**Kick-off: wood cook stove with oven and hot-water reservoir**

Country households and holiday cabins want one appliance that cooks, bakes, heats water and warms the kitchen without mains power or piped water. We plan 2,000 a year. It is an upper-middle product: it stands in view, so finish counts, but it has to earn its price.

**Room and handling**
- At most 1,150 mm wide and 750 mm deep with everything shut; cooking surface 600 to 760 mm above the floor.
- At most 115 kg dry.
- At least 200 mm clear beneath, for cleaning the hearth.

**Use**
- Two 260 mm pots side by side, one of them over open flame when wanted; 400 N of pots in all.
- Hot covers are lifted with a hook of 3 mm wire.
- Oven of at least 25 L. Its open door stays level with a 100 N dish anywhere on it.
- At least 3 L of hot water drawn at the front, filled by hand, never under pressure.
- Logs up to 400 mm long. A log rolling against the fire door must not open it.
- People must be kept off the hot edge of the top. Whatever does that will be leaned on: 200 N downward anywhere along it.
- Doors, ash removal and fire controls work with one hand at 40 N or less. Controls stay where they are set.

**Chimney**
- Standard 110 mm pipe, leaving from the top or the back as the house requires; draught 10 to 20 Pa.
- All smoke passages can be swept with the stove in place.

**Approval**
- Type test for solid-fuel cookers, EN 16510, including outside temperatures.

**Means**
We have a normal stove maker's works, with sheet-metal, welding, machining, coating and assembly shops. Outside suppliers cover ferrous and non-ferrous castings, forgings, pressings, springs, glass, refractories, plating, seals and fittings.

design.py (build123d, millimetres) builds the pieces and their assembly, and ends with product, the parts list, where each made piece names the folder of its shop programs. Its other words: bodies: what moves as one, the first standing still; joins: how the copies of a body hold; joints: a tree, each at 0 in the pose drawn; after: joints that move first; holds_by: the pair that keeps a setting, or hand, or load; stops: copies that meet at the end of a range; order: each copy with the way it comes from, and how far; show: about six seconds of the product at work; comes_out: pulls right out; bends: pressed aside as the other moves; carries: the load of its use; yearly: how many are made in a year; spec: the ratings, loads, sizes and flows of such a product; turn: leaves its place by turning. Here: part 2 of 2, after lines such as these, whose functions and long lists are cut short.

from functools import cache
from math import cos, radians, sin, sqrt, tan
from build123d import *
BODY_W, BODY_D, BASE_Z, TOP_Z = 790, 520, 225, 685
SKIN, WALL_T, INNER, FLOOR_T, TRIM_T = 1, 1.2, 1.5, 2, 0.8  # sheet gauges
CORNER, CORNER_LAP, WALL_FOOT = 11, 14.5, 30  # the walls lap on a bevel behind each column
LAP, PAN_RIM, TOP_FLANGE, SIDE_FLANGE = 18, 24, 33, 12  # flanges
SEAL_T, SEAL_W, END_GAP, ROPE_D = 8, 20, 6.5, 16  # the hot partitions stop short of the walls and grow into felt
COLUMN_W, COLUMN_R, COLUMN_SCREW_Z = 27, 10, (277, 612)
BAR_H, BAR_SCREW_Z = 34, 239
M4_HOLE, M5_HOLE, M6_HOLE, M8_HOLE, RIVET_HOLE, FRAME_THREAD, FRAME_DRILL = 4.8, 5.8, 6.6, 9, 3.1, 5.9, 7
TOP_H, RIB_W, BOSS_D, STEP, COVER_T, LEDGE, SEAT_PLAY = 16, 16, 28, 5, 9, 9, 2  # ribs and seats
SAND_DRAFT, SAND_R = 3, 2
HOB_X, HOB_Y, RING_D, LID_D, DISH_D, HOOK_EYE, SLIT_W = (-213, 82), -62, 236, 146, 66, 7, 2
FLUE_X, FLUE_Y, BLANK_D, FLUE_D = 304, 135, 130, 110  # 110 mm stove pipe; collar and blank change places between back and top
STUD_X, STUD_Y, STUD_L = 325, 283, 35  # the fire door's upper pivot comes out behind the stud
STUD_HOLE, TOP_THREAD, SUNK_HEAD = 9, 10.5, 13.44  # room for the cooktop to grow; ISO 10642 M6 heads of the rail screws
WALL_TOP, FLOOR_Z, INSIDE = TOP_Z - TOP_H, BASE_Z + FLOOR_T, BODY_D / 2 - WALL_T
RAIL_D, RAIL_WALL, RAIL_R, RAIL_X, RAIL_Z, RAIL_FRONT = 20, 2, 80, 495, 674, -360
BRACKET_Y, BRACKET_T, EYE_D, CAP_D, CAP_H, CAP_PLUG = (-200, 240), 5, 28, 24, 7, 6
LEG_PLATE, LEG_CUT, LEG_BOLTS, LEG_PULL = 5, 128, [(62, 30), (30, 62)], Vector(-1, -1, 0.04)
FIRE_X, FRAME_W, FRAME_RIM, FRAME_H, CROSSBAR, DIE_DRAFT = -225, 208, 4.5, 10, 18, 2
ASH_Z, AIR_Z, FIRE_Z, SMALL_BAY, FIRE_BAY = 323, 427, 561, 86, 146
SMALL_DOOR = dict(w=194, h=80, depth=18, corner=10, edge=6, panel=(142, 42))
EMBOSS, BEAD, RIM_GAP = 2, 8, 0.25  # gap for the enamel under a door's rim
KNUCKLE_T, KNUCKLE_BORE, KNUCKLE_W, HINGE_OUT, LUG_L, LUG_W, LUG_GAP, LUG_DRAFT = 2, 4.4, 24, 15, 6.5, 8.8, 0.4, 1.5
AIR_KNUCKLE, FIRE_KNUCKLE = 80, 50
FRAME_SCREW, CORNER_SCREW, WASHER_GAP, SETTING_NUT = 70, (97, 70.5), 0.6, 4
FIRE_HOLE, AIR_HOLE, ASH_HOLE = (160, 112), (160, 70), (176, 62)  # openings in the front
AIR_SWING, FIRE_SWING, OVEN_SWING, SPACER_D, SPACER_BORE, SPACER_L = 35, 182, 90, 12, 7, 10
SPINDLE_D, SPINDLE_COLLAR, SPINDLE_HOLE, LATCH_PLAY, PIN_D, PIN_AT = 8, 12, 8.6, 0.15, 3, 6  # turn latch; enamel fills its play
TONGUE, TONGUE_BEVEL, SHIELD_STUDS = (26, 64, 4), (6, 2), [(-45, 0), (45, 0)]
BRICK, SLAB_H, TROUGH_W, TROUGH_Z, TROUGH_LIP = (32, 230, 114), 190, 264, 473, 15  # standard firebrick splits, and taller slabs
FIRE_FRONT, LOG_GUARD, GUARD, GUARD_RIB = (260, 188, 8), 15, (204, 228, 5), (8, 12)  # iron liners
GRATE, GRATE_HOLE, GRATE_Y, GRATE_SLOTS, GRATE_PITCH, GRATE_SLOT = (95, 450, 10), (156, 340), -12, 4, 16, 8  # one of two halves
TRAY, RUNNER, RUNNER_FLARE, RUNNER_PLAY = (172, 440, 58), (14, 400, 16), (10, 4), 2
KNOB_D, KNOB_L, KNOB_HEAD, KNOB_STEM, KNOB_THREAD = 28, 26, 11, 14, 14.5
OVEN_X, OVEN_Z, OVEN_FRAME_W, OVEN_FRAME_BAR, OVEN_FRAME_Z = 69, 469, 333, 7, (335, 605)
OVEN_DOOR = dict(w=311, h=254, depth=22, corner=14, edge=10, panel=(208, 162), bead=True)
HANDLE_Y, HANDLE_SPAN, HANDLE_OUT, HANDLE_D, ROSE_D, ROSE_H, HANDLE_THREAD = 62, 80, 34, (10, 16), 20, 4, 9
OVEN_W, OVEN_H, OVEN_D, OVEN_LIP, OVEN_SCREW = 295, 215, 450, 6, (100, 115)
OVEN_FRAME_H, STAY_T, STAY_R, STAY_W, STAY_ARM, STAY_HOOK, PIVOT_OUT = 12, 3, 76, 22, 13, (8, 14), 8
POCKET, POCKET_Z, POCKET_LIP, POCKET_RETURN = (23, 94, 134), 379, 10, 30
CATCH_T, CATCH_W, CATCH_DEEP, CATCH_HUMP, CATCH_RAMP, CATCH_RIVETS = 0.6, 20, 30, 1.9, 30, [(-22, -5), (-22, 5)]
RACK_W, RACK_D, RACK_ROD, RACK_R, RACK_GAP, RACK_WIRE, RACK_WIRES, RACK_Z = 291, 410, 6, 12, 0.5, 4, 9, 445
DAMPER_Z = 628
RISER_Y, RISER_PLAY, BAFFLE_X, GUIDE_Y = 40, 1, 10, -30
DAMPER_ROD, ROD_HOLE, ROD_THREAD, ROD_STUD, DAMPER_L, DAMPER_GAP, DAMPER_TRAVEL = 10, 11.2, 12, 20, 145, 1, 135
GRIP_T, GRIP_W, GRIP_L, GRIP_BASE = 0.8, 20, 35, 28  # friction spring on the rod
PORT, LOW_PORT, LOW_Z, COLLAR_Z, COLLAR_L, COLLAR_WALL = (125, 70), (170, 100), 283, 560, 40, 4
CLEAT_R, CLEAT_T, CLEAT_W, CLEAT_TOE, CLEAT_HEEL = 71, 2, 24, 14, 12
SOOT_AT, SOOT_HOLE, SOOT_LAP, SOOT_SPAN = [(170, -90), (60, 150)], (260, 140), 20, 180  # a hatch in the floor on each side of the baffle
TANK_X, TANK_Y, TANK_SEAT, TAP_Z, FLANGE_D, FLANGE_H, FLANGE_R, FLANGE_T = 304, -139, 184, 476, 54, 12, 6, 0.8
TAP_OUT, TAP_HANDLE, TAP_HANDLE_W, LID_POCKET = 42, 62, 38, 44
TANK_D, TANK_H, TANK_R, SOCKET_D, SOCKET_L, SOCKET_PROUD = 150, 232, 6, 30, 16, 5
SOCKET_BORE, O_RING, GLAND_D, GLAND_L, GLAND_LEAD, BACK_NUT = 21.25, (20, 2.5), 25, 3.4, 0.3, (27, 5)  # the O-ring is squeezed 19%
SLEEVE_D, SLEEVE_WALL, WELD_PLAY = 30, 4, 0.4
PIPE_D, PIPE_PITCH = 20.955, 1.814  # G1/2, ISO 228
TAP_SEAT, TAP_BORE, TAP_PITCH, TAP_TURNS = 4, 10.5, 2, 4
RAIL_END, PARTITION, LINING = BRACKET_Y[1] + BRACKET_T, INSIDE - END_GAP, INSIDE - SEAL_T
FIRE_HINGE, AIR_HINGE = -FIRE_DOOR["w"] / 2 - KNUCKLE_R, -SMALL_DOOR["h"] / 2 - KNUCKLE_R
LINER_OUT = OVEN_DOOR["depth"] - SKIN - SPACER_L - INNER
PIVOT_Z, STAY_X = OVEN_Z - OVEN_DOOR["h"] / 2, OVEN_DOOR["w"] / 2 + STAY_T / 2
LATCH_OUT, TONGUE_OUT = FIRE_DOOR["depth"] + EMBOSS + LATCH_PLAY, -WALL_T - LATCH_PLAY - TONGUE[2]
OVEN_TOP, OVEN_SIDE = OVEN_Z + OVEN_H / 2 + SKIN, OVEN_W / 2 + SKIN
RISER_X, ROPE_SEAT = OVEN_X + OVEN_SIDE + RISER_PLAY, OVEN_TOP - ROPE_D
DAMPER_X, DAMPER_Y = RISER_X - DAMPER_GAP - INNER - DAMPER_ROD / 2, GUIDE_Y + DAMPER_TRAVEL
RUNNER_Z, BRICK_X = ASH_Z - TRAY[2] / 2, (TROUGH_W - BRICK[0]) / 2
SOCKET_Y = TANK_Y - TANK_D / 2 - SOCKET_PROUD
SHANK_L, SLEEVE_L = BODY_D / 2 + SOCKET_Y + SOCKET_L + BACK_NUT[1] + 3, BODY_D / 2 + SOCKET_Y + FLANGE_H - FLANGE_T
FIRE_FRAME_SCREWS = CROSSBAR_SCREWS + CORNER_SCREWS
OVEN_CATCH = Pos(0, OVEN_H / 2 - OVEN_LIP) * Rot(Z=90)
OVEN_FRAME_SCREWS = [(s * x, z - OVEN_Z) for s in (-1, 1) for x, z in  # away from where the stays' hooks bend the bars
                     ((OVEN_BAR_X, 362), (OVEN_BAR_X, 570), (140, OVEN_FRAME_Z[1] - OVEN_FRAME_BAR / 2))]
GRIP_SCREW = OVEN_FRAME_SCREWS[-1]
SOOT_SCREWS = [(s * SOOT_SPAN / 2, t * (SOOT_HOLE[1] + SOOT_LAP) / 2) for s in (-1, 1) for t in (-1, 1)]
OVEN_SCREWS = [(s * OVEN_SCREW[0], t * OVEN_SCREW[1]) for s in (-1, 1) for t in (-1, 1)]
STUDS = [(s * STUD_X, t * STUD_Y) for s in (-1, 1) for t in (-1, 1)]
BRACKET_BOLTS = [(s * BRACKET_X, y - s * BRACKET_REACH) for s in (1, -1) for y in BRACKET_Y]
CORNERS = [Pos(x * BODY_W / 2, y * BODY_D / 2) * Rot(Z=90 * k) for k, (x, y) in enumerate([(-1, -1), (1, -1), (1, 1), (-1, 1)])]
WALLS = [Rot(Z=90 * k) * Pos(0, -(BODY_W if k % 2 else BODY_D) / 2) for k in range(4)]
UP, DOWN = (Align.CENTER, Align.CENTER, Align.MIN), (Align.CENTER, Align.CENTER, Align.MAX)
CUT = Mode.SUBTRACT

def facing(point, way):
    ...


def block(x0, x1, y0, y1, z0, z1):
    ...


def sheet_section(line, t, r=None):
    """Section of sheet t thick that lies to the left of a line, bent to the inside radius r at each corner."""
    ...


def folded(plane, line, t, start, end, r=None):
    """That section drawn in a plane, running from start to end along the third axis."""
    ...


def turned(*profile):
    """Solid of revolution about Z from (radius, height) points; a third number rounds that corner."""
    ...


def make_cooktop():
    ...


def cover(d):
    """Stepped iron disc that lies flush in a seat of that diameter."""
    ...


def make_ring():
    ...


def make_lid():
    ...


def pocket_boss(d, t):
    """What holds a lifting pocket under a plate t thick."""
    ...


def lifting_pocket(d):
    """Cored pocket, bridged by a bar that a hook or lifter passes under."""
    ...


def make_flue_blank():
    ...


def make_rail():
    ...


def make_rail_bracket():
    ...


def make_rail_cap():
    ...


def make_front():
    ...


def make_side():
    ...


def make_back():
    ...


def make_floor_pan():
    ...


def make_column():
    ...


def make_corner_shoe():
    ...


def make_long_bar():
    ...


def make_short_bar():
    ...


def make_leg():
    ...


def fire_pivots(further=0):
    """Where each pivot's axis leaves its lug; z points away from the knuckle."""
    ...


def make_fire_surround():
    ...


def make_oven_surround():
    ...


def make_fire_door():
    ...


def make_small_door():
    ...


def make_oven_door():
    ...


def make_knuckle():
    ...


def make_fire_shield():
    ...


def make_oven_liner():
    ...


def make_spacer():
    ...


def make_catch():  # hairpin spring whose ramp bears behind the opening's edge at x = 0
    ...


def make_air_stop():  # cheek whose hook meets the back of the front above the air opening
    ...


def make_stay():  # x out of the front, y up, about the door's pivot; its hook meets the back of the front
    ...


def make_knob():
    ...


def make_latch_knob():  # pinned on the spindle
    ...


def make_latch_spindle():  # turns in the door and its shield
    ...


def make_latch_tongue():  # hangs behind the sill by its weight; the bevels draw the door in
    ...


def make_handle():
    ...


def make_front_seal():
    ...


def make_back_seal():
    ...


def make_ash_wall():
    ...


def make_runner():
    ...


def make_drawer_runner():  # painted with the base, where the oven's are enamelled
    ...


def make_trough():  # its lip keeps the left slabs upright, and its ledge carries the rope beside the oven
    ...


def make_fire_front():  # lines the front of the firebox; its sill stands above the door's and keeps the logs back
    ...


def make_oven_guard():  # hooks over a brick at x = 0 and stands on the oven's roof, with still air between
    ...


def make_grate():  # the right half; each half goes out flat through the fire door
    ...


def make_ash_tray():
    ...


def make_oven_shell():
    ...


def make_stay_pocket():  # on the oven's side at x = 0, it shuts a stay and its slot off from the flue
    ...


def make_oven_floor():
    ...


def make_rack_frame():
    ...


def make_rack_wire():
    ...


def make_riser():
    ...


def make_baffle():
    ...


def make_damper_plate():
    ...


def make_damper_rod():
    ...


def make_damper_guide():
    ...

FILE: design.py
def make_damper_spring():  # lies on the cool front under a surround screw; its two legs pinch the rod
    x, waist = GRIP_BASE / 2, DAMPER_ROD / 2 + 0.5
    leg = [(waist + 5, -GRIP_L - 8), (waist, -GRIP_L), (x, 0)]
    screw = Vector(GRIP_SCREW) + Vector(OVEN_X - DAMPER_X, OVEN_Z - DAMPER_Z)
    with BuildPart() as spring:
        add(folded(Plane.XZ, leg + [(-u, v) for u, v in leg[::-1]], GRIP_T, -GRIP_W / 2, GRIP_W / 2, 4 * GRIP_T))
        add(block(-8, 8, screw.Y - 6, 0, -GRIP_T, 0))
        Hole(ROD_HOLE / 2 + 0.4, GRIP_T)
        with Locations(screw):
            Hole(M4_HOLE / 2, GRIP_T)
    return spring.part


def make_flue_collar():  # has the blank's rim, and a tapered spigot for the pipe
    root, tip = FLUE_D / 2 - 0.5, FLUE_D / 2 - 1.5
    bore = tip - COLLAR_WALL
    with BuildPart() as collar:
        add(cover(BLANK_D))
        add(turned((0, -1), (root + 3, -1), (root + 3, 0), (root, 0, SAND_R), (tip, COLLAR_L), (0, COLLAR_L)))
        add(turned((0, COLLAR_L), (bore, COLLAR_L), (bore - 1.2, -STEP), (bore - 1, -COVER_T), (0, -COVER_T)), mode=CUT)
    return collar.part


def make_cleat():  # clamps the rim of the collar, or of the blank, on the back
    with BuildPart() as cleat:
        add(folded(Plane.XZ, [(-CLEAT_TOE, STEP), (CLEAT_HEEL, STEP), (CLEAT_HEEL, 0)], CLEAT_T, -CLEAT_W / 2, CLEAT_W / 2))
        Hole(M5_HOLE / 2)
    return cleat.part


def make_soot_cover():
    with BuildPart() as plate:
        with BuildSketch():
            RectangleRounded(SOOT_HOLE[0] + 2 * SOOT_LAP, SOOT_HOLE[1] + 2 * SOOT_LAP, 10)
            with Locations(*SOOT_SCREWS):
                Circle(M5_HOLE / 2, mode=CUT)
        extrude(amount=INNER)
    return plate.part


# ---- Water

TANK_LINE = [(0, -TANK_H), (TANK_D / 2, -TANK_H), (TANK_D / 2, 0), (TANK_SEAT / 2 - 2, 0)]
FLANGE_LINE = [(PIPE_D / 2 + 0.3, FLANGE_H - FLANGE_T), (17, FLANGE_H - FLANGE_T), (FLANGE_D / 2 - FLANGE_T, 5), (FLANGE_D / 2 - FLANGE_T, 0)]


def make_reservoir():
    with BuildPart() as tank:
        with BuildSketch(Plane.XZ):
            add(sheet_section(TANK_LINE, SKIN, TANK_R))
        revolve(axis=Axis.Z)
        with Locations(Pos(0, -TANK_D / 2, TAP_Z - TOP_Z + STEP) * Rot(X=90)):
            Hole((SOCKET_D + WELD_PLAY) / 2, 6)
    return tank.part


def make_socket():  # the tap's G1/2 shank slides through it and the O-ring; a back nut in the tank locks the tap upright
    r, gland = SOCKET_BORE / 2, GLAND_D / 2
    with BuildPart() as socket:
        Cylinder(SOCKET_D / 2, SOCKET_L, align=UP)
        add(turned((0, 0), (gland + GLAND_LEAD, 0), (gland, 2 * GLAND_LEAD), (gland, GLAND_L, 0.4), (r, GLAND_L), (r, SOCKET_L), (0, SOCKET_L)), mode=CUT)
    return socket.part


def make_sleeve():  # carries the tap in the front and closes the O-ring's gland
    with BuildPart() as sleeve:
        Cylinder(SLEEVE_D / 2, SLEEVE_L, align=UP)
        Hole(SLEEVE_D / 2 - SLEEVE_WALL)
    return sleeve.part


def make_reservoir_lid():
    r, spigot = TANK_SEAT / 2 - 3, TANK_D / 2 - 3
    with BuildPart() as lid:
        add(turned((0, 0), (54, 0), (62, 8), (r - 0.3, 8, SAND_R), (r, 0), (spigot, 0, SAND_R), (spigot - 3, -STEP), (0, -STEP)))
        add(pocket_boss(LID_POCKET, STEP))
        add(lifting_pocket(LID_POCKET), mode=CUT)
    return lid.part


def make_tap_flange():
    with BuildPart() as flange:
        with BuildSketch(Plane.XZ):
            add(sheet_section(FLANGE_LINE, FLANGE_T, FLANGE_R))
        revolve(axis=Axis.Z)
    return flange.part


# ---- Bought parts

STEM = Pos(0, 0, TAP_OUT) * Rot(X=-90)


def make_tap_body():  # bib tap with a G1/2 shank
    with BuildPart() as tap:
        add(turned((0, -SHANK_L), (PIPE_D / 2, -SHANK_L), (PIPE_D / 2, FLANGE_H), (13, FLANGE_H), (13, FLANGE_H + 4),
                   (9.5, FLANGE_H + 9), (9.5, TAP_OUT), (0, TAP_OUT)))
        with Locations(STEM):
            add(turned((0, -12), (7, -12), (11, -7), (11, 16), (10, 17), (10, 23), (7, 26), (6, 26), (6, 33), (0, 33)))
        with BuildLine(Plane.YZ) as spout:
            FilletPolyline((TAP_SEAT + 5.5, TAP_OUT), (TAP_SEAT + 5.5, TAP_OUT + 33), (-15, TAP_OUT + 33), radius=16)
        for r, mode in ((6.8, Mode.ADD), (TAP_BORE / 2, CUT)):
            with BuildSketch(Plane((0, TAP_SEAT + 5.5, TAP_OUT))):
                Circle(r)
            sweep(path=spout.wire(), mode=mode)
        with Locations((0, -2.5, -SHANK_L)):
            Cylinder(TAP_BORE / 2, SHANK_L + TAP_OUT, align=UP, mode=CUT)
        with Locations(STEM):
            roof = TAP_SEAT + 4 + TAP_PITCH * TAP_TURNS
            add(turned((0, -8), (5.5, -8), (5.5, TAP_SEAT), (9, TAP_SEAT), (9, roof), (4, roof), (4, 33), (0, 33)), mode=CUT)
    return tap.part


def make_tap_stem():
    x = TAP_HANDLE_W / 2 - 5.5
    with BuildPart() as stem:
        add(turned((0, TAP_SEAT), (7, TAP_SEAT), (7, TAP_SEAT + 4), (4, TAP_SEAT + 4), (4, 40), (3.2, 42), (4.2, TAP_HANDLE), (0, TAP_HANDLE)))
        with Locations((0, 0, TAP_HANDLE)):
            Cylinder(4.6, 2 * x, rotation=(0, 90, 0))
            with GridLocations(x, 0, 3, 1):
                Sphere(5.5, rotation=(0, 90, 0))
    return stem.part


def firebrick(high):
    with BuildPart() as brick:
        Box(*BRICK[:2], high, align=UP)
        chamfer(brick.edges(), 1.5)
    return brick.part


def make_oven_rope():
    with BuildPart() as rope:
        Cylinder(ROPE_D / 2, 2 * LINING, rotation=(90, 0, 0))
    return rope.part


def make_o_ring():
    with BuildPart() as ring:
        Torus(sum(O_RING) / 2, O_RING[1] / 2)
    return ring.part


def make_latch_pin():
    with BuildPart() as pin:
        Cylinder(PIN_D / 2, KNOB_STEM - 2)
        Hole(PIN_D / 2 - 0.6)
    return pin.part


def make_shield_stud():
    return turned((0, 0), (3.25, 0), (3.25, 1), (2.5, 1), (2.5, 16), (0, 16))


def pan_screw(d, length, head, high):
    with BuildPart() as screw:
        Cylinder(head / 2, high, align=UP)
        fillet(screw.edges().sort_by(Axis.Z)[-1], high * 0.55)
        Cylinder(d / 2, length, align=DOWN)
        chamfer(screw.edges().sort_by(Axis.Z)[0], 0.5)
        with Locations((0, 0, high)), PolarLocations(0, 2, angular_range=180):
            Box(d, d / 5, high, mode=CUT)
    return screw.part


def square_nut(flats, high, bore):
    with BuildPart() as nut:
        Box(flats, flats, high, align=UP)
        Hole(bore / 2)
    return nut.part


def make_flange_nut():
    with BuildPart() as nut:
        add(hexagon(10, 6))
        add(turned((0, 0), (7.1, 0), (7.1, 1.1), (4.9, 2), (0, 2)))
        Hole(3)
    return nut.part


def make_rivet():
    grip = CATCH_T + INNER
    return turned((0, 1.8), (1.6, 1.3), (2.6, 0), (1.5, 0), (1.5, -grip), (2.6, -grip), (1.6, -grip - 1.3), (0, -grip - 1.8))

def hexagon(flats, high, bore=0, shank=None):
    with BuildPart() as part:
        with BuildSketch():
            RegularPolygon(flats / 2, 6, major_radius=False)
            if bore:
                Circle(bore / 2, mode=CUT)
        extrude(amount=high)
        if shank:
            Cylinder(shank[0] / 2, shank[1], align=DOWN)
    return part.part


def make_rail_screw():
    with BuildPart() as screw:
        add(turned((0, 0), (SUNK_HEAD / 2, 0), (3, 3 - SUNK_HEAD / 2), (3, -30), (0, -30)))
        with Locations((0, 0, -2.5)):
            add(hexagon(4, 2.5), mode=CUT)
    return screw.part


def threaded_rod(d, length):
    with BuildPart() as stud:
        Cylinder(d / 2, length, align=DOWN)
    return stud.part

def make_wave_washer():
    with BuildPart() as washer:
        Cylinder(4.5, 0.5, align=UP)
        Hole(2.15)
    return washer.part


if __name__ == "__main__":
    def front(x, z, out=0):
        return Pos(x, -BODY_D / 2 - out, z) * Rot(X=90)

    fire, air, ash, oven = front(FIRE_X, FIRE_Z), front(FIRE_X, AIR_Z), front(FIRE_X, ASH_Z), front(OVEN_X, OVEN_Z)
    flip, base, top, small_face = Rot(X=180), Pos(0, 0, BASE_Z), Pos(0, 0, TOP_Z), SMALL_DOOR["depth"] + EMBOSS
    shield_studs = [fire * Pos(*p) for p in SHIELD_STUDS]
    stays = [front(OVEN_X + s * STAY_X, PIVOT_Z, PIVOT_OUT) * Rot(Y=-90) for s in (1, -1)]
    grips = [oven * Pos(s * HANDLE_SPAN / 2, HANDLE_Y) for s in (-1, 1)]
    rack, outlet = Pos(OVEN_X, 15 + RACK_D / 2 - INSIDE, RACK_Z + RACK_ROD / 2), Pos(FLUE_X, BODY_D / 2, COLLAR_Z) * Rot(X=-90)
    hatches, cleats = [base * Pos(*p) * flip for p in SOOT_AT], [outlet * Rot(Z=a) * Pos(CLEAT_R, 0) for a in (90, 270)]
    tap, socket, runner_y = front(TANK_X, TAP_Z), Pos(TANK_X, SOCKET_Y, TAP_Z) * Rot(X=-90), 16 + RUNNER[1] / 2 - INSIDE
    brick_ys = [LINING - BRICK[0] - k * BRICK[1] for k in (0.5, 1.5)]
    # Drawer and rack lie on runners, and the same angles upside down keep them from tipping
    slides = ((FIRE_X, ASH_HOLE[0], RUNNER_Z, TRAY[2]), (OVEN_X, OVEN_W, RACK_Z, RACK_ROD))
    drawer_runners, rack_runners = ([Pos(x + s * w / 2, runner_y, z) * Rot(Z=90 - 90 * s) * level for s in (1, -1)
                                     for level in (Pos(), Pos(0, 0, high + RUNNER_PLAY) * flip)] for x, w, z, high in slides)
    frame_seats = [f * Pos(*p, -WALL_T - GRIP_T * (p == GRIP_SCREW)) for f, ps in ((air, FIRE_FRAME_SCREWS), (oven, OVEN_FRAME_SCREWS)) for p in ps]
    air_ends = [air * facing((s * (AIR_KNUCKLE + KNUCKLE_W / 2), AIR_HINGE, HINGE_OUT), (s, 0, 0)) for s in (-1, 1)]
    # Seats of the M5 body screws, and the thickness from each to its weld nut
    column_seats = [c * facing((CORNER / 2, CORNER / 2, z), (-1, -1, 0)) * Pos(0, 0, TRIM_T) for c in CORNERS for z in COLUMN_SCREW_Z]
    bar_seats = [w * Pos(0, -FLOOR_T - TRIM_T, BAR_SCREW_Z) * Rot(X=90) for w in WALLS]
    oven_seats = [oven * Pos(*p) for p in OVEN_SCREWS]
    soot_seats = [hatch * Pos(*p, INNER) for hatch in hatches for p in SOOT_SCREWS]
    cleat_seats = [place * Pos(0, 0, STEP + CLEAT_T) for place in cleats]
    stacks = ((column_seats, TRIM_T + 2 * WALL_T), (bar_seats, TRIM_T + FLOOR_T + WALL_T), (oven_seats, SKIN + WALL_T),
              (soot_seats, INNER + FLOOR_T), (cleat_seats, STEP + CLEAT_T + WALL_T))
    wires = [Pos((k / (RACK_WIRES + 1) - 0.5) * RACK_W, RACK_D / 2, (RACK_ROD + RACK_WIRE) / 2) for k in range(1, RACK_WIRES + 1)]
    ring, lid, bracket, cap = make_ring(), make_lid(), make_rail_bracket(), make_rail_cap()
    side, column, shoe, long_bar, short_bar = make_side(), make_column(), make_corner_shoe(), make_long_bar(), make_short_bar()
    small_door, knuckle, spacer, pocket, stay, knob = make_small_door(), make_knuckle(), make_spacer(), make_stay_pocket(), make_stay(), make_knob()
    leg, ash_wall, runner, drawer_runner, wire = make_leg(), make_ash_wall(), make_runner(), make_drawer_runner(), make_rack_wire()
    brick, slab, grate, guard = firebrick(BRICK[2]), firebrick(SLAB_H), make_grate(), make_oven_guard()
    soot_cover, cleat, cleat_screw = make_soot_cover(), make_cleat(), pan_screw(5, 16, 9.5, 3.7)
    body_screw, small_screw, pivot_screw = pan_screw(5, 8, 9.5, 3.7), pan_screw(4, 6, 8, 3.1), hexagon(7, 2.8, shank=(4, 20))
    knob_screw, handle_screw, oven_pivot = pan_screw(6, 12, 12, 4.6), pan_screw(5, 20, 9.5, 3.7), hexagon(8, 3.5, shank=(5, 12))
    leg_bolt, rail_screw, weld_nut, body_nut = hexagon(13, 5.3, shank=(8, 16)), make_rail_screw(), square_nut(14, 6.5, 8), square_nut(9, 4.2, 5)
    stud, shield_stud, washer, rivet = threaded_rod(6, STUD_L), make_shield_stud(), make_wave_washer(), make_rivet()
    nut, shield_nut, setting_nut = make_flange_nut(), hexagon(8, 4.7, 5), hexagon(7, SETTING_NUT, 4)

    assembly = Compound(children=[
        top * make_cooktop(),  # Cooktop-1
        *[top * Pos(x, HOB_Y) * ring for x in HOB_X],  # Ring
        *[top * Pos(x, HOB_Y) * lid for x in HOB_X],  # Lid
        top * Pos(FLUE_X, FLUE_Y) * make_flue_blank(),  # Flue blank-1
        Pos(0, 0, RAIL_Z) * make_rail(),  # Rail-1
        *[Pos(s * RAIL_X, y, RAIL_Z) * Rot(Z=90 - 90 * s) * bracket for s in (1, -1) for y in BRACKET_Y],  # Rail bracket
        *[Pos(s * RAIL_X, RAIL_END, RAIL_Z) * Rot(X=-90) * cap for s in (1, -1)],  # Rail cap
        *[top * Pos(*p) * rail_screw for p in BRACKET_BOLTS],  # Rail screw
        *[Pos(*p, WALL_TOP - BRACKET_T) * flip * nut for p in BRACKET_BOLTS],  # Rail nut
        *[Pos(*p, WALL_TOP + TOP_THREAD - 1.5 - STUD_L) * flip * stud for p in STUDS],  # Stud
        *[Pos(*p, WALL_TOP - WALL_T) * flip * nut for p in STUDS],  # Nut
        WALLS[0] * make_front(),  # Front-1
        *[w * side for w in WALLS[1::2]],  # Side
        WALLS[2] * make_back(),  # Back-1
        base * make_floor_pan(),  # Floor pan-1
        *[c * column for c in CORNERS],  # Column
        *[base * c * shoe for c in CORNERS],  # Corner shoe
        *[base * w * long_bar for w in WALLS[::2]],  # Long bar
        *[base * w * short_bar for w in WALLS[1::2]],  # Short bar
        *[place * body_screw for place in column_seats],  # Column screw
        *[place * body_screw for place in bar_seats],  # Bar screw
        *[place * Pos(0, 0, -thick) * flip * body_nut for seats, thick in stacks for place in seats],  # Body nut
        *[c * leg for c in CORNERS],  # Leg
        *[c * Pos(*p, BASE_Z - LEG_PLATE) * flip * leg_bolt for c in CORNERS for p in LEG_BOLTS],  # Leg bolt
        *[c * Pos(*p, FLOOR_Z) * weld_nut for c in CORNERS for p in LEG_BOLTS],  # Weld nut
        air * make_fire_surround(),  # Fire surround-1
        oven * make_oven_surround(),  # Oven surround-1
        *[place * flip * small_screw for place in frame_seats],  # Surround screw
        fire * make_fire_door(),  # Fire door-1
        *[f * small_door for f in (air, ash)],  # Small door
        oven * make_oven_door(),  # Oven door-1
        *[fire * Pos(FIRE_HINGE, s * FIRE_KNUCKLE, HINGE_OUT) * Rot(Z=-90) * knuckle for s in (-1, 1)],  # Knuckle
        *[air * Pos(s * AIR_KNUCKLE, AIR_HINGE, HINGE_OUT) * knuckle for s in (-1, 1)],  # Knuckle
        *[air * p * pivot_screw for p in fire_pivots(-(HINGE_OUT - 4) * tan(radians(LUG_DRAFT)))],  # Pivot screw
        *[end * washer for end in air_ends],  # Wave washer
        *[end * Pos(0, 0, WASHER_GAP) * setting_nut for end in air_ends],  # Setting nut
        fire * Pos(0, 0, LINER_OUT) * make_fire_shield(),  # Fire shield-1
        oven * Pos(0, 0, LINER_OUT) * make_oven_liner(),  # Oven liner-1
        *[f * Pos(0, 0, LINER_OUT + INNER) * spacer for f in shield_studs + grips],  # Spacer
        *[f * Pos(0, 0, LINER_OUT + INNER + SPACER_L) * flip * shield_stud for f in shield_studs],  # Shield stud
        *[f * Pos(0, 0, LINER_OUT) * flip * shield_nut for f in shield_studs],  # Shield nut
        fire * make_latch_spindle(),  # Latch spindle-1
        fire * Pos(0, 0, TONGUE_OUT) * make_latch_tongue(),  # Latch tongue-1
        fire * Pos(0, 0, LATCH_OUT) * make_latch_knob(),  # Latch knob-1
        fire * Pos(0, 0, LATCH_OUT + PIN_AT) * Rot(Y=90) * make_latch_pin(),  # Latch pin-1
        oven * OVEN_CATCH * make_catch(),  # Catch-1
        *[oven * OVEN_CATCH * Pos(*p, LINER_OUT + INNER) * rivet for p in CATCH_RIVETS],  # Rivet
        air * make_air_stop(),  # Air stop-1
        *[s * stay for s in stays],  # Stay
        *[facing((OVEN_X + s * (OVEN_FRAME_W / 2), -BODY_D / 2 - PIVOT_OUT, PIVOT_Z), (s, 0, 0)) * oven_pivot for s in (1, -1)],  # Oven pivot
        *[f * Pos(0, 0, small_face) * knob for f in (air, ash)],  # Knob
        front(DAMPER_X, DAMPER_Z) * knob,  # Knob-3
        front(DAMPER_X, DAMPER_Z, ROD_STUD / 2) * threaded_rod(6, ROD_STUD),  # Knob stud-1
        *[f * Pos(0, 0, small_face - SKIN) * flip * knob_screw for f in (air, ash)],  # Knob screw
        oven * Pos(0, HANDLE_Y, OVEN_DOOR["depth"]) * make_handle(),  # Handle-1
        *[g * Pos(0, 0, LINER_OUT) * flip * handle_screw for g in grips],  # Handle screw
        *[Pos(FIRE_X, 0, FLOOR_Z) * Rot(Z=a) * ash_wall for a in (0, 180)],  # Ash wall
        *[place * drawer_runner for place in drawer_runners],  # Drawer runner
        *[place * runner for place in rack_runners],  # Runner
        Pos(FIRE_X, 0, TROUGH_Z) * make_trough(),  # Trough-1
        front(0, 0, -WALL_T - SEAL_T) * make_front_seal(),  # Front seal-1
        Pos(0, INSIDE) * Rot(X=90) * make_back_seal(),  # Back seal-1
        front(FIRE_X, TROUGH_Z + FIRE_FRONT[1] / 2, -WALL_T - SEAL_T - FIRE_FRONT[2]) * make_fire_front(),  # Fire front-1
        *[Pos(FIRE_X, GRATE_Y, TROUGH_Z) * Rot(Z=a) * grate for a in (0, 180)],  # Grate
        *[Pos(FIRE_X + BRICK_X, y, TROUGH_Z) * brick for y in brick_ys],  # Firebrick
        *[Pos(FIRE_X - BRICK_X, y, TROUGH_Z) * slab for y in brick_ys],  # Fire slab
        Pos(FIRE_X, LINING - BRICK[0] / 2, TROUGH_Z) * Rot(Z=90) * slab,  # Fire slab-3
        *[Pos(FIRE_X + BRICK_X, y, TROUGH_Z + BRICK[2]) * guard for y in brick_ys],  # Oven guard
        Pos((FIRE_X + TROUGH_W / 2 + OVEN_X - OVEN_SIDE) / 2, 0, ROPE_SEAT + ROPE_D / 2) * make_oven_rope(),  # Oven rope-1
        Pos(FIRE_X, SKIN - SMALL_DOOR["depth"] - BODY_D / 2, RUNNER_Z) * make_ash_tray(),  # Ash tray-1
        Pos(OVEN_X, -INSIDE, OVEN_Z) * make_oven_shell(),  # Oven shell-1
        Pos(OVEN_X, -INSIDE, OVEN_Z) * make_oven_floor(),  # Oven floor-1
        *[Pos(OVEN_X, -INSIDE, POCKET_Z) * Rot(Y=a) * Pos(OVEN_SIDE, 0) * pocket for a in (0, 180)],  # Stay pocket
        *[place * body_screw for place in oven_seats],  # Oven screw
        rack * make_rack_frame(),  # Rack frame-1
        *[rack * place * Rot(X=90) * wire for place in wires],  # Rack wire
        Pos(RISER_X, RISER_Y, FLOOR_Z) * make_riser(),  # Riser-1
        Pos(BAFFLE_X, RISER_Y + INNER, FLOOR_Z) * make_baffle(),  # Baffle-1
        Pos(DAMPER_X + DAMPER_ROD / 2 + INNER, DAMPER_Y, OVEN_TOP) * make_damper_plate(),  # Damper plate-1
        front(DAMPER_X, DAMPER_Z) * make_damper_rod(),  # Damper rod-1
        Pos(DAMPER_X, GUIDE_Y, OVEN_TOP) * make_damper_guide(),  # Damper guide-1
        front(DAMPER_X, DAMPER_Z, -WALL_T) * make_damper_spring(),  # Damper spring-1
        outlet * Pos(0, 0, STEP) * make_flue_collar(),  # Flue collar-1
        *[place * cleat for place in cleats],  # Cleat
        *[place * cleat_screw for place in cleat_seats],  # Cleat screw
        *[hatch * soot_cover for hatch in hatches],  # Soot cover
        *[place * body_screw for place in soot_seats],  # Soot screw
        Pos(TANK_X, TANK_Y, TOP_Z - STEP) * make_reservoir(),  # Reservoir-1
        socket * make_socket(),  # Socket-1
        socket * Pos(0, 0, GLAND_L / 2) * make_o_ring(),  # O-ring-1
        socket * Pos(0, 0, SOCKET_L) * hexagon(*BACK_NUT, PIPE_D),  # Back nut-1
        Pos(TANK_X, TANK_Y, TOP_Z - STEP + SKIN) * make_reservoir_lid(),  # Reservoir lid-1
        Pos(TANK_X, SOCKET_Y, TAP_Z) * Rot(X=90) * make_sleeve(),  # Sleeve-1
        tap * make_tap_flange(),  # Tap flange-1
        tap * make_tap_body(),  # Tap body-1
        tap * STEM * make_tap_stem(),  # Tap stem-1
    ])


def copies(name, *numbers):
    """Copies 1 to n, or those with the numbers given."""
    return [f"{name}-{k}" for k in (numbers if len(numbers) > 1 else range(1, numbers[0] + 1))]


def made(material, finish, *names, **more):
    return {n: {"folder": n.lower().replace(" ", "_"), "material": material, "finish": finish, **more} for n in names}


def thread(male, d, pitch, start, end):
    return {"male": male, "d": d, "pitch": pitch, "from": start, "to": end}


def stainless(size):
    return {"bought": f"{size} A2", "finish": "stainless steel"}


def bought_nut(name, d, pitch, high, grams, material="mild steel S235", finish="steel"):
    return {"bought": name, "material": material, "finish": finish, "grams": grams, "threads": [thread(False, d, pitch, [0, 0, 0], [0, 0, high])]}


def put(names, way, travel):
    return {"put": [names] if isinstance(names, str) else names, "from": way, "travel": travel}


def one_by_one(name, ways, travel):
    return [put(f"{name}-{k}", way, travel) for k, way in enumerate(ways, 1)]


ABOVE, BELOW, AHEAD, BEHIND, LEFT, RIGHT = [0, 0, 1], [0, 0, -1], [0, -1, 0], [0, 1, 0], [-1, 0, 0], [1, 0, 0]
AROUND, DIAGONALS = [AHEAD, RIGHT, BEHIND, LEFT], [[-1, -1, 0], [1, -1, 0], [1, 1, 0], [-1, 1, 0]]
ENAMEL, STOVE_PAINT = "#0b0b0a paint", "black paint"
FACE = -BODY_D / 2

# The weld nuts that each sheet carries
BODY_NUTS = {"Side-1": (3, 4, 5, 6, 10), "Side-2": (1, 2, 7, 8, 12), "Front-1": (9,), "Back-1": (11, 25, 26),
             "Oven shell-1": (14, 16), "Oven floor-1": (13, 15), "Floor pan-1": range(17, 25)}
BODY_NUTS = {sheet: [f"Body nut-{k}" for k in numbers] for sheet, numbers in BODY_NUTS.items()}
TAP = "bib tap G1/2 with long shank and T handle, chromed brass, washer and gland for 110 C"

product = {
    "name": "Wood cook stove with oven and hot-water reservoir",
    "yearly": 2000,

    "pieces": {
        **made("cast iron", "cast iron", "Cooktop", "Ring", "Lid", "Flue blank", "Grate", "Fire front", "Oven guard"),
        **made("cast iron", "#1e1e21 paint", "Reservoir lid"),
        **made("cast iron", STOVE_PAINT, "Flue collar"),
        **made("steel DC01", ENAMEL, "Front", "Side", "Fire door", "Small door", "Oven door", "Knuckle", "Air stop",
               "Ash tray", "Oven shell", "Oven floor", "Stay pocket", "Runner", "Damper guide"),
        **made("steel DC01", STOVE_PAINT, "Back", "Ash wall", "Drawer runner", "Trough", "Riser", "Baffle", "Damper plate", "Cleat", "Soot cover"),
        **made("mild steel S235", ENAMEL, "Sleeve", "Stay"),
        **made("mild steel S235", STOVE_PAINT, "Floor pan"),
        **made("mild steel S235", "chrome", "Rail", "Rail bracket", "Rail cap", "Rack frame", "Rack wire"),
        **made("stainless steel 430", "stainless steel", "Column", "Corner shoe", "Long bar", "Short bar", "Fire shield", "Oven liner"),
        **made("stainless steel 304", "stainless steel", "Reservoir", "Socket", "Tap flange", "Spacer", "Latch spindle", "Latch tongue"),
        **made("stainless steel 304", "stainless steel", "Damper rod"),  # bright drawn bar
        **made("aluminium A380", "aluminium", "Leg", "Fire surround", "Oven surround"),
        **made("free-cutting steel 11SMnPb30", "chrome", "Knob", threads=[thread(False, 6, 1, [0, 0, 0], [0, 0, KNOB_THREAD])]),
        **made("free-cutting steel 11SMnPb30", "chrome", "Latch knob"),
        **made("cast steel", "chrome", "Handle"),
        **made("stainless spring steel 301", "stainless steel", "Catch", "Damper spring", flexible=True),
        **made("felt", "felt", "Front seal", "Back seal"),
        "Oven rope": {"bought": f"glass-fibre stove rope {ROPE_D} mm", "material": "glass-fibre fabric, braided", "finish": "felt", "grams": 50},
        # Screws that meet flame, flue gas or food are stainless
        **{n: stainless("ISO7045 M5x8") for n in ("Column screw", "Bar screw", "Oven screw", "Soot screw")},
        "Surround screw": stainless("ISO7045 M4x6"), "Cleat screw": stainless("ISO7045 M5x16"),
        "Knob screw": stainless("ISO7045 M6x12"), "Knob stud": stainless(f"ROD M6x{ROD_STUD}"),
        "Handle screw": stainless("ISO7045 M5x20"), "Rivet": {"bought": f"RIVET 3x{CATCH_T + INNER:g}", "finish": "stainless steel"},
        "Shield nut": stainless("ISO4032 M5x0.8"), "Leg bolt": stainless("ISO4017 M8x16"),
        "Wave washer": {"bought": "DIN137 M4", "material": "stainless spring steel 301", "finish": "stainless steel"},
        "Shield stud": {"bought": "weld stud M5 x 16, ISO 13918 PT, stainless A2", "material": "stainless steel 304", "finish": "stainless steel",
                        "grams": 2.1, "threads": [thread(True, 5, 0.8, [0, 0, 2], [0, 0, 16])]},
        "Latch pin": {"bought": "slotted spring pin ISO 8752 3 x 12", "material": "spring steel", "finish": "steel", "grams": 0.4},
        "Pivot screw": stainless("ISO4017 M4x20"), "Oven pivot": stainless("ISO4017 M5x12"),
        "Stud": {"bought": f"ROD M6x{STUD_L}"}, "Rail screw": {"bought": "ISO10642 M6x30", "finish": "blackened steel"},
        **{n: bought_nut("flange nut M6, smooth, class 8, zinc plated, DIN 6923", 6, 1, 6, 3.8, "steel, class 8", "zinc steel") for n in ("Nut", "Rail nut")},
        "Setting nut": bought_nut("all-metal prevailing-torque nut M4, DIN 980", 4, 0.7, SETTING_NUT, 1, "steel, class 8", "zinc steel"),
        "Weld nut": bought_nut("square weld nut M8, DIN 928", 8, 1.25, 6.5, 7),
        "Body nut": bought_nut("square weld nut M5, DIN 928", 5, 0.8, 4.2, 2),
        "Firebrick": {"bought": "firebrick split 230 x 114 x 32", "material": "fireclay ceramic", "finish": "#c9a27a paint", "grams": 1750},
        "Fire slab": {"bought": "firebrick slab 230 x 190 x 32", "material": "fireclay ceramic", "finish": "#c9a27a paint", "grams": 2900},
        "O-ring": {"bought": f"ORING {O_RING[0]}x{O_RING[1]}", "material": "silicone"},
        "Back nut": bought_nut("hex lock nut G1/2, 27 across flats, 5 high", PIPE_D, PIPE_PITCH, BACK_NUT[1], 13.4, "brass", "nickel"),
        "Tap body": {"bought": TAP, "material": "brass CW617N", "finish": "chrome", "grams": 320,
                     "threads": [thread(True, PIPE_D, PIPE_PITCH, [0, 0, 15 - SHANK_L], [0, 0, -SHANK_L]),
                                 thread(False, 8, TAP_PITCH, [0, 16, TAP_OUT], [0, 33, TAP_OUT])]},
        "Tap stem": {"bought": TAP, "material": "brass CW617N", "finish": "chrome", "grams": 45,
                     "threads": [thread(True, 8, TAP_PITCH, [0, 0, 8], [0, 0, 28])]},
    },
    "bodies": {
        "stove": [],
        "fire door": ["Fire door-1", "Knuckle-1", "Knuckle-2", "Fire shield-1", *copies("Spacer", 2), *copies("Shield stud", 2),
                      *copies("Shield nut", 2)],
        "latch": ["Latch spindle-1", "Latch tongue-1", "Latch knob-1", "Latch pin-1"],
        "air door": ["Small door-1", "Knuckle-3", "Knuckle-4", "Air stop-1", "Knob-1", "Knob screw-1"],
        "drawer": ["Small door-2", "Ash tray-1", "Knob-2", "Knob screw-2"],
        "oven door": ["Oven door-1", "Oven liner-1", *copies("Spacer", 3, 4), "Catch-1", *copies("Rivet", 2), "Handle-1",
                      *copies("Handle screw", 2), *copies("Stay", 2)],
        "rack": ["Rack frame-1", *copies("Rack wire", RACK_WIRES)],
        "damper": ["Damper rod-1", "Damper plate-1", "Knob stud-1", "Knob-3"],
        "tap stem": ["Tap stem-1"],
    },
    "joins": [
        # Spot and projection welds
        *[[n, "Floor pan-1", "weld"] for n in [*copies("Weld nut", 8), *copies("Ash wall", 2), "Riser-1", "Baffle-1"]],
        *[[f"Ash wall-{k}", n, "weld"] for k in (1, 2) for n in ("Trough-1", *copies("Drawer runner", 2 * k - 1, 2 * k))],
        *[[n, "Oven shell-1", "weld"] for n in (*copies("Runner", 4), *copies("Stay pocket", 2), "Damper guide-1")],
        *[[n, "Fire door-1", "weld"] for n in copies("Shield stud", 2)],
        *[[n, sheet, "weld"] for sheet, nuts in BODY_NUTS.items() for n in nuts],
        *[[f"Corner shoe-{k}", f"Column-{k}", "weld"] for k in range(1, 5)],
        *[[f"Knuckle-{k}", "Fire door-1" if k < 3 else "Small door-1", "weld"] for k in range(1, 5)],
        *[[n, "Oven door-1", "weld"] for n in copies("Stay", 2)],
        *[[n, "Rack frame-1", "weld"] for n in copies("Rack wire", RACK_WIRES)],
        ["Ash tray-1", "Small door-2", "weld"], ["Air stop-1", "Small door-1", "weld"],
        # TIG welds; the oven's seam runs all round and fills the corner reliefs
        *[[n, "Rail-1", "weld"] for n in copies("Rail bracket", 4) + copies("Rail cap", 2)],
        ["Socket-1", "Reservoir-1", "weld"], ["Sleeve-1", "Front-1", "weld"],
        ["Oven floor-1", "Oven shell-1", "weld"], ["Damper plate-1", "Damper rod-1", "weld"], ["Latch tongue-1", "Latch spindle-1", "weld"],
        ["Latch pin-1", "Latch knob-1", "press"], ["Latch pin-1", "Latch spindle-1", "press"],
        *[[n, "Trough-1", "glue"] for n in (*copies("Firebrick", 2), *copies("Fire slab", 3), "Fire front-1", "Oven rope-1")],
        ["Front seal-1", "Front-1", "glue"], ["Back seal-1", "Back-1", "glue"],
        *[[f"Oven guard-{k}", n, "rests"] for k in (1, 2) for n in (f"Firebrick-{k}", "Oven shell-1")],
        *[[n, "Trough-1", "rests"] for n in copies("Grate", 2)],
        *[[n, "Cooktop-1", "rests"] for n in ("Ring-1", "Ring-2", "Flue blank-1")],
        ["Lid-1", "Ring-1", "rests"], ["Lid-2", "Ring-2", "rests"], ["Reservoir lid-1", "Reservoir-1", "rests"],
    ],
    "joints": [
        {"name": "fire door", "type": "hinge", "on": "stove", "moves": "fire door", "at": [FIRE_X + FIRE_HINGE, FACE - HINGE_OUT, FIRE_Z],
         "axis": BELOW, "range": [0, FIRE_SWING], "after": {"latch": 90}, "holds_by": ["Latch tongue-1", "Front-1"]},
        {"name": "latch", "type": "hinge", "on": "fire door", "moves": "latch", "at": [FIRE_X, FACE - LINER_OUT, FIRE_Z], "axis": AHEAD},
        {"name": "air door", "type": "hinge", "on": "stove", "moves": "air door", "at": [FIRE_X, FACE - HINGE_OUT, AIR_Z + AIR_HINGE],
         "axis": RIGHT, "range": [0, AIR_SWING], "holds_by": ["Wave washer-1", "Knuckle-3"]},  # the setting nuts set the friction
        {"name": "oven door", "type": "hinge", "on": "stove", "moves": "oven door", "at": [OVEN_X, FACE - PIVOT_OUT, PIVOT_Z],
         "axis": RIGHT, "range": [0, OVEN_SWING], "holds_by": ["Catch-1", "Front-1"]},
        {"name": "drawer", "type": "slide", "on": "stove", "moves": "drawer", "at": [FIRE_X, FACE, ASH_Z], "axis": AHEAD,
         "range": [0, TRAY[1]], "comes_out": True},
        {"name": "rack", "type": "slide", "on": "stove", "moves": "rack", "at": [OVEN_X, FACE, RACK_Z], "axis": AHEAD,
         "range": [0, RACK_D + 20], "comes_out": True, "after": {"oven door": OVEN_SWING}},
        {"name": "damper", "type": "slide", "on": "stove", "moves": "damper", "at": [DAMPER_X, FACE, DAMPER_Z], "axis": AHEAD,
         "range": [0, DAMPER_TRAVEL], "holds_by": ["Damper spring-1", "Damper rod-1"]},
        {"name": "tap", "type": "screw", "on": "stove", "moves": "tap stem", "at": [TANK_X, FACE - TAP_OUT, TAP_Z], "axis": ABOVE,
         "pitch": TAP_PITCH, "range": [0, 360 * TAP_TURNS]},
    ],
    "stops": [
        {"joint": "fire door", "at": 0, "between": ["Fire door-1", "Front-1"]},
        {"joint": "fire door", "at": FIRE_SWING, "between": ["Fire door-1", "Column-1"]},
        {"joint": "air door", "at": 0, "between": ["Small door-1", "Front-1"]},
        {"joint": "air door", "at": AIR_SWING, "between": ["Air stop-1", "Front-1"]},
        {"joint": "oven door", "at": 0, "between": ["Oven door-1", "Front-1"]},
        {"joint": "oven door", "at": OVEN_SWING, "between": ["Stay-1", "Front-1"]},
        {"joint": "drawer", "at": 0, "between": ["Small door-2", "Front-1"]},
        {"joint": "damper", "at": 0, "between": ["Knob-3", "Front-1"]},
        {"joint": "damper", "at": DAMPER_TRAVEL, "between": ["Damper plate-1", "Damper guide-1"]},
        {"joint": "tap", "at": 0, "between": ["Tap stem-1", "Tap body-1"]},
    ],
    "bends": [["Catch-1", "Front-1"]],
    "order": [
        {"put": ["Floor pan-1"]}, put(copies("Weld nut", 8) + BODY_NUTS["Floor pan-1"], ABOVE, 30), put(copies("Ash wall", 2), ABOVE, 30),
        put(copies("Drawer runner", 2), LEFT, 20), put(copies("Drawer runner", 3, 4), RIGHT, 20),
        put("Trough-1", ABOVE, 30), put("Baffle-1", ABOVE, 30), put("Riser-1", ABOVE, 30), put("Fire front-1", AHEAD, 30),
        *[step for side, way in (("Side-1", LEFT), ("Side-2", RIGHT)) for step in (
            {"group": side.lower(), "steps": [{"put": [side]}, put(BODY_NUTS[side], way, 30)]}, put(f"@{side.lower()}", ABOVE, 450))],
        {"group": "oven", "steps": [
            {"put": ["Oven shell-1"]}, put(copies("Runner", 2), LEFT, 20), put(copies("Runner", 3, 4), RIGHT, 20), put("Damper guide-1", ABOVE, 30),
            *one_by_one("Stay pocket", [RIGHT, LEFT], 20),
            put(BODY_NUTS["Oven shell-1"], BEHIND, 20), put("Oven floor-1", BELOW, 230), put(BODY_NUTS["Oven floor-1"], BEHIND, 20)]},
        {"group": "liner", "steps": [{"put": ["Oven liner-1"]}, put("Catch-1", BEHIND, 30), put(copies("Rivet", 2), AHEAD, 10)]},
        {"group": "oven door", "steps": [
            {"put": ["Oven door-1"]}, *one_by_one("Stay", [RIGHT, LEFT], 20), put(copies("Spacer", 3, 4), BEHIND, 30),
            put("@liner", BEHIND, 100), put("Handle-1", AHEAD, 20), put(copies("Handle screw", 2), BEHIND, 30)]},
        {"group": "rack", "steps": [{"put": ["Rack frame-1"]}, put(copies("Rack wire", RACK_WIRES), ABOVE, 20)]},
        {"group": "front", "steps": [
            {"put": ["Front-1"]}, put(["Sleeve-1", *BODY_NUTS["Front-1"]], BEHIND, 20),
            put("Oven surround-1", AHEAD, 30), put("Damper spring-1", BEHIND, 20), put(copies("Surround screw", *range(7, 13)), BEHIND, 15),
            put("@oven", BEHIND, 50), put(copies("Oven screw", 4), AHEAD, 15), put("@rack", AHEAD, 440),
            {"put": ["@oven door"], "turn": {"at": [OVEN_X, FACE - PIVOT_OUT, PIVOT_Z], "axis": RIGHT, "angle": OVEN_SWING},
             "path": [[0, 0, -STAY_HOOK[0]], [0, -40, 0]]},
            *one_by_one("Oven pivot", [RIGHT, LEFT], 15), put("Fire surround-1", AHEAD, 30), put(copies("Surround screw", 6), BEHIND, 15),
            put("Front seal-1", BEHIND, 20)]},
        {"put": ["@front"], "path": [[0, 0, PAN_RIM], [0, -BODY_D - 40, 0]]},
        {"group": "damper", "steps": [{"put": ["Damper plate-1"]}, put("Damper rod-1", LEFT, 20)]},
        put("@damper", BEHIND, 560), put("Knob stud-1", AHEAD, 20), put("Knob-3", AHEAD, 20),
        {"group": "back", "steps": [{"put": ["Back-1"]}, put(BODY_NUTS["Back-1"], AHEAD, 20), put("Back seal-1", AHEAD, 20),
                                    put("Flue collar-1", BEHIND, 20), put(copies("Cleat", 2), BEHIND, 50), put(copies("Cleat screw", 2), BEHIND, 20)]},
        {"put": ["@back"], "path": [[0, 0, PAN_RIM], [0, 40, 0]]},
        *one_by_one("Long bar", [AHEAD, BEHIND], 20), *one_by_one("Short bar", [RIGHT, LEFT], 20), *one_by_one("Bar screw", AROUND, 15),
        *[step for k, way in enumerate(DIAGONALS, 1) for step in (
            {"group": f"column {k}", "steps": [{"put": [f"Column-{k}"]}, put(f"Corner shoe-{k}", way, 30)]},
            put(f"@column {k}", way, 40), put(copies("Column screw", 2 * k - 1, 2 * k), way, 15))],
        put(copies("Leg", 4), BELOW, 30),
        *[{"put": copies("Leg bolt", 2 * k - 1, 2 * k), "path": [[0, 0, -20], [-70 * x, -70 * y, 0], [0, 0, -150]]}
          for k, (x, y, _) in enumerate(DIAGONALS, 1)],
        put(copies("Soot cover", 2), BELOW, 20), put(copies("Soot screw", 8), BELOW, 15),
        put("Fire slab-3", ABOVE, 220), *[{"put": [n], "path": [[20, 0, 0], [0, 0, 220]]} for n in copies("Fire slab", 2)],
        *one_by_one("Firebrick", [ABOVE, ABOVE], 220), put("Oven rope-1", ABOVE, 120), put(copies("Oven guard", 2), ABOVE, 120),
        *[{"put": [f"Grate-{k}"], "path": [[0, 0, 60], [s * GRATE[0] / 2, 0, 0], [0, -BODY_D, 0]]} for k, s in ((1, -1), (2, 1))],
        {"group": "fire door", "steps": [
            {"put": ["Fire door-1"]}, put(copies("Knuckle", 2), LEFT, 20), put(copies("Shield stud", 2), BEHIND, 30),
            put(copies("Spacer", 2), BEHIND, 30), put("Fire shield-1", BEHIND, 30), put(copies("Shield nut", 2), BEHIND, 20)]},
        put("@fire door", AHEAD, 40), *one_by_one("Pivot screw", [BELOW, ABOVE], 22),
        {"group": "latch", "steps": [{"put": ["Latch spindle-1"]}, put("Latch tongue-1", BEHIND, 20)]},
        {"put": ["@latch"], "turn": {"at": [FIRE_X, FACE, FIRE_Z], "axis": AHEAD, "angle": 90}, "path": [[0, 80, 0], [0, 0, 150]]},
        put("Latch knob-1", AHEAD, 20), put("Latch pin-1", RIGHT, 20),
        {"group": "air door", "steps": [{"put": ["Small door-1"]}, put(copies("Knuckle", 3, 4), BELOW, 20), put("Air stop-1", BEHIND, 30),
                                        put("Knob-1", AHEAD, 20), put("Knob screw-1", BEHIND, 30)]},
        put("@air door", AHEAD, 80), put(copies("Wave washer", 2), AHEAD, 20), put(copies("Setting nut", 2), AHEAD, 20),
        put("Pivot screw-3", LEFT, 22), {"put": ["Pivot screw-4"], "path": [[20.5, 0, 0], [0, -40, 0]]},
        {"group": "top", "steps": [{"put": ["Cooktop-1"]}, put(copies("Stud", 4), BELOW, 20)]},
        put("@top", ABOVE, 40), *[{"put": copies("Nut", k, k + 2), "path": [[0, 0, -27], [0, y, 0]]} for k, y in ((1, -80), (2, 80))],
        {"group": "rail", "steps": [{"put": ["Rail-1"]}, put(copies("Rail bracket", 1, 3), BEHIND, 500),
                                    put(copies("Rail bracket", 2, 4), BEHIND, 60), put(copies("Rail cap", 2), BEHIND, 20)]},
        {"put": ["@rail"], "path": [[0, 0, -22], [0, -650, 0]]}, put(copies("Rail screw", 4), ABOVE, 40),
        *[{"put": copies("Rail nut", k, k + 1), "path": [[0, 0, -40], [x, 0, 0]]} for k, x in ((1, 150), (3, -150))],
        {"group": "reservoir", "steps": [{"put": ["Reservoir-1"]}, put("Socket-1", AHEAD, 20), put("O-ring-1", AHEAD, 10)]},
        put("@reservoir", ABOVE, 250), put("Tap flange-1", AHEAD, 20), put(["Tap body-1", "Tap stem-1"], AHEAD, 80),
        {"put": ["Back nut-1"], "path": [[0, 40, 0], [0, 0, 240]]},
        {"group": "drawer", "steps": [{"put": ["Ash tray-1"]}, put("Small door-2", AHEAD, 30), put("Knob-2", AHEAD, 20),
                                      {"put": ["Knob screw-2"], "path": [[0, 45, 0], [0, 0, 80]]}]},
        put("@drawer", AHEAD, 460),
        put([*copies("Ring", 2), "Flue blank-1", "Reservoir lid-1"], ABOVE, 30), put(copies("Lid", 2), ABOVE, 30),
    ],
    "show": [
        {"move": {"damper": DAMPER_TRAVEL, "air door": AIR_SWING, "latch": 90}, "seconds": 1},
        {"move": {"fire door": 100, "drawer": 200}, "seconds": 1.2},
        {"move": {"fire door": 0, "drawer": 0, "damper": 0, "oven door": OVEN_SWING}, "seconds": 1.2},
        {"move": {"latch": 0, "rack": 180, "tap": 720}, "seconds": 1},
        {"move": {"rack": 0, "tap": 0}, "seconds": 0.8},
        {"move": {"oven door": 0, "air door": 0}, "seconds": 1},
    ],
    "carries": [{"on": ["Cooktop-1"], "newtons": 500}, {"on": ["Rack frame-1"], "newtons": 50}],
    "spec": {
        "size": [1010, None, TOP_Z], "grams": 104000, "mates": [["Tap body-1", "G1/2"]],
        "loads": [{"on": "Rail-1", "newtons": 250, "way": BELOW, "at": [0, RAIL_FRONT, RAIL_Z]}, {"joint": "oven door", "newtons": 150}],
        "flows": [{"of": "water", "bar": 0.02, "in": [TANK_X, FACE + SHANK_L - 5, TAP_Z - 3], "out": [TANK_X, FACE - TAP_OUT - 33, TAP_Z - 10],
                   "open": {"tap": 360 * TAP_TURNS}, "shut": {"tap": 0}, "bore": 6}],
    },
}
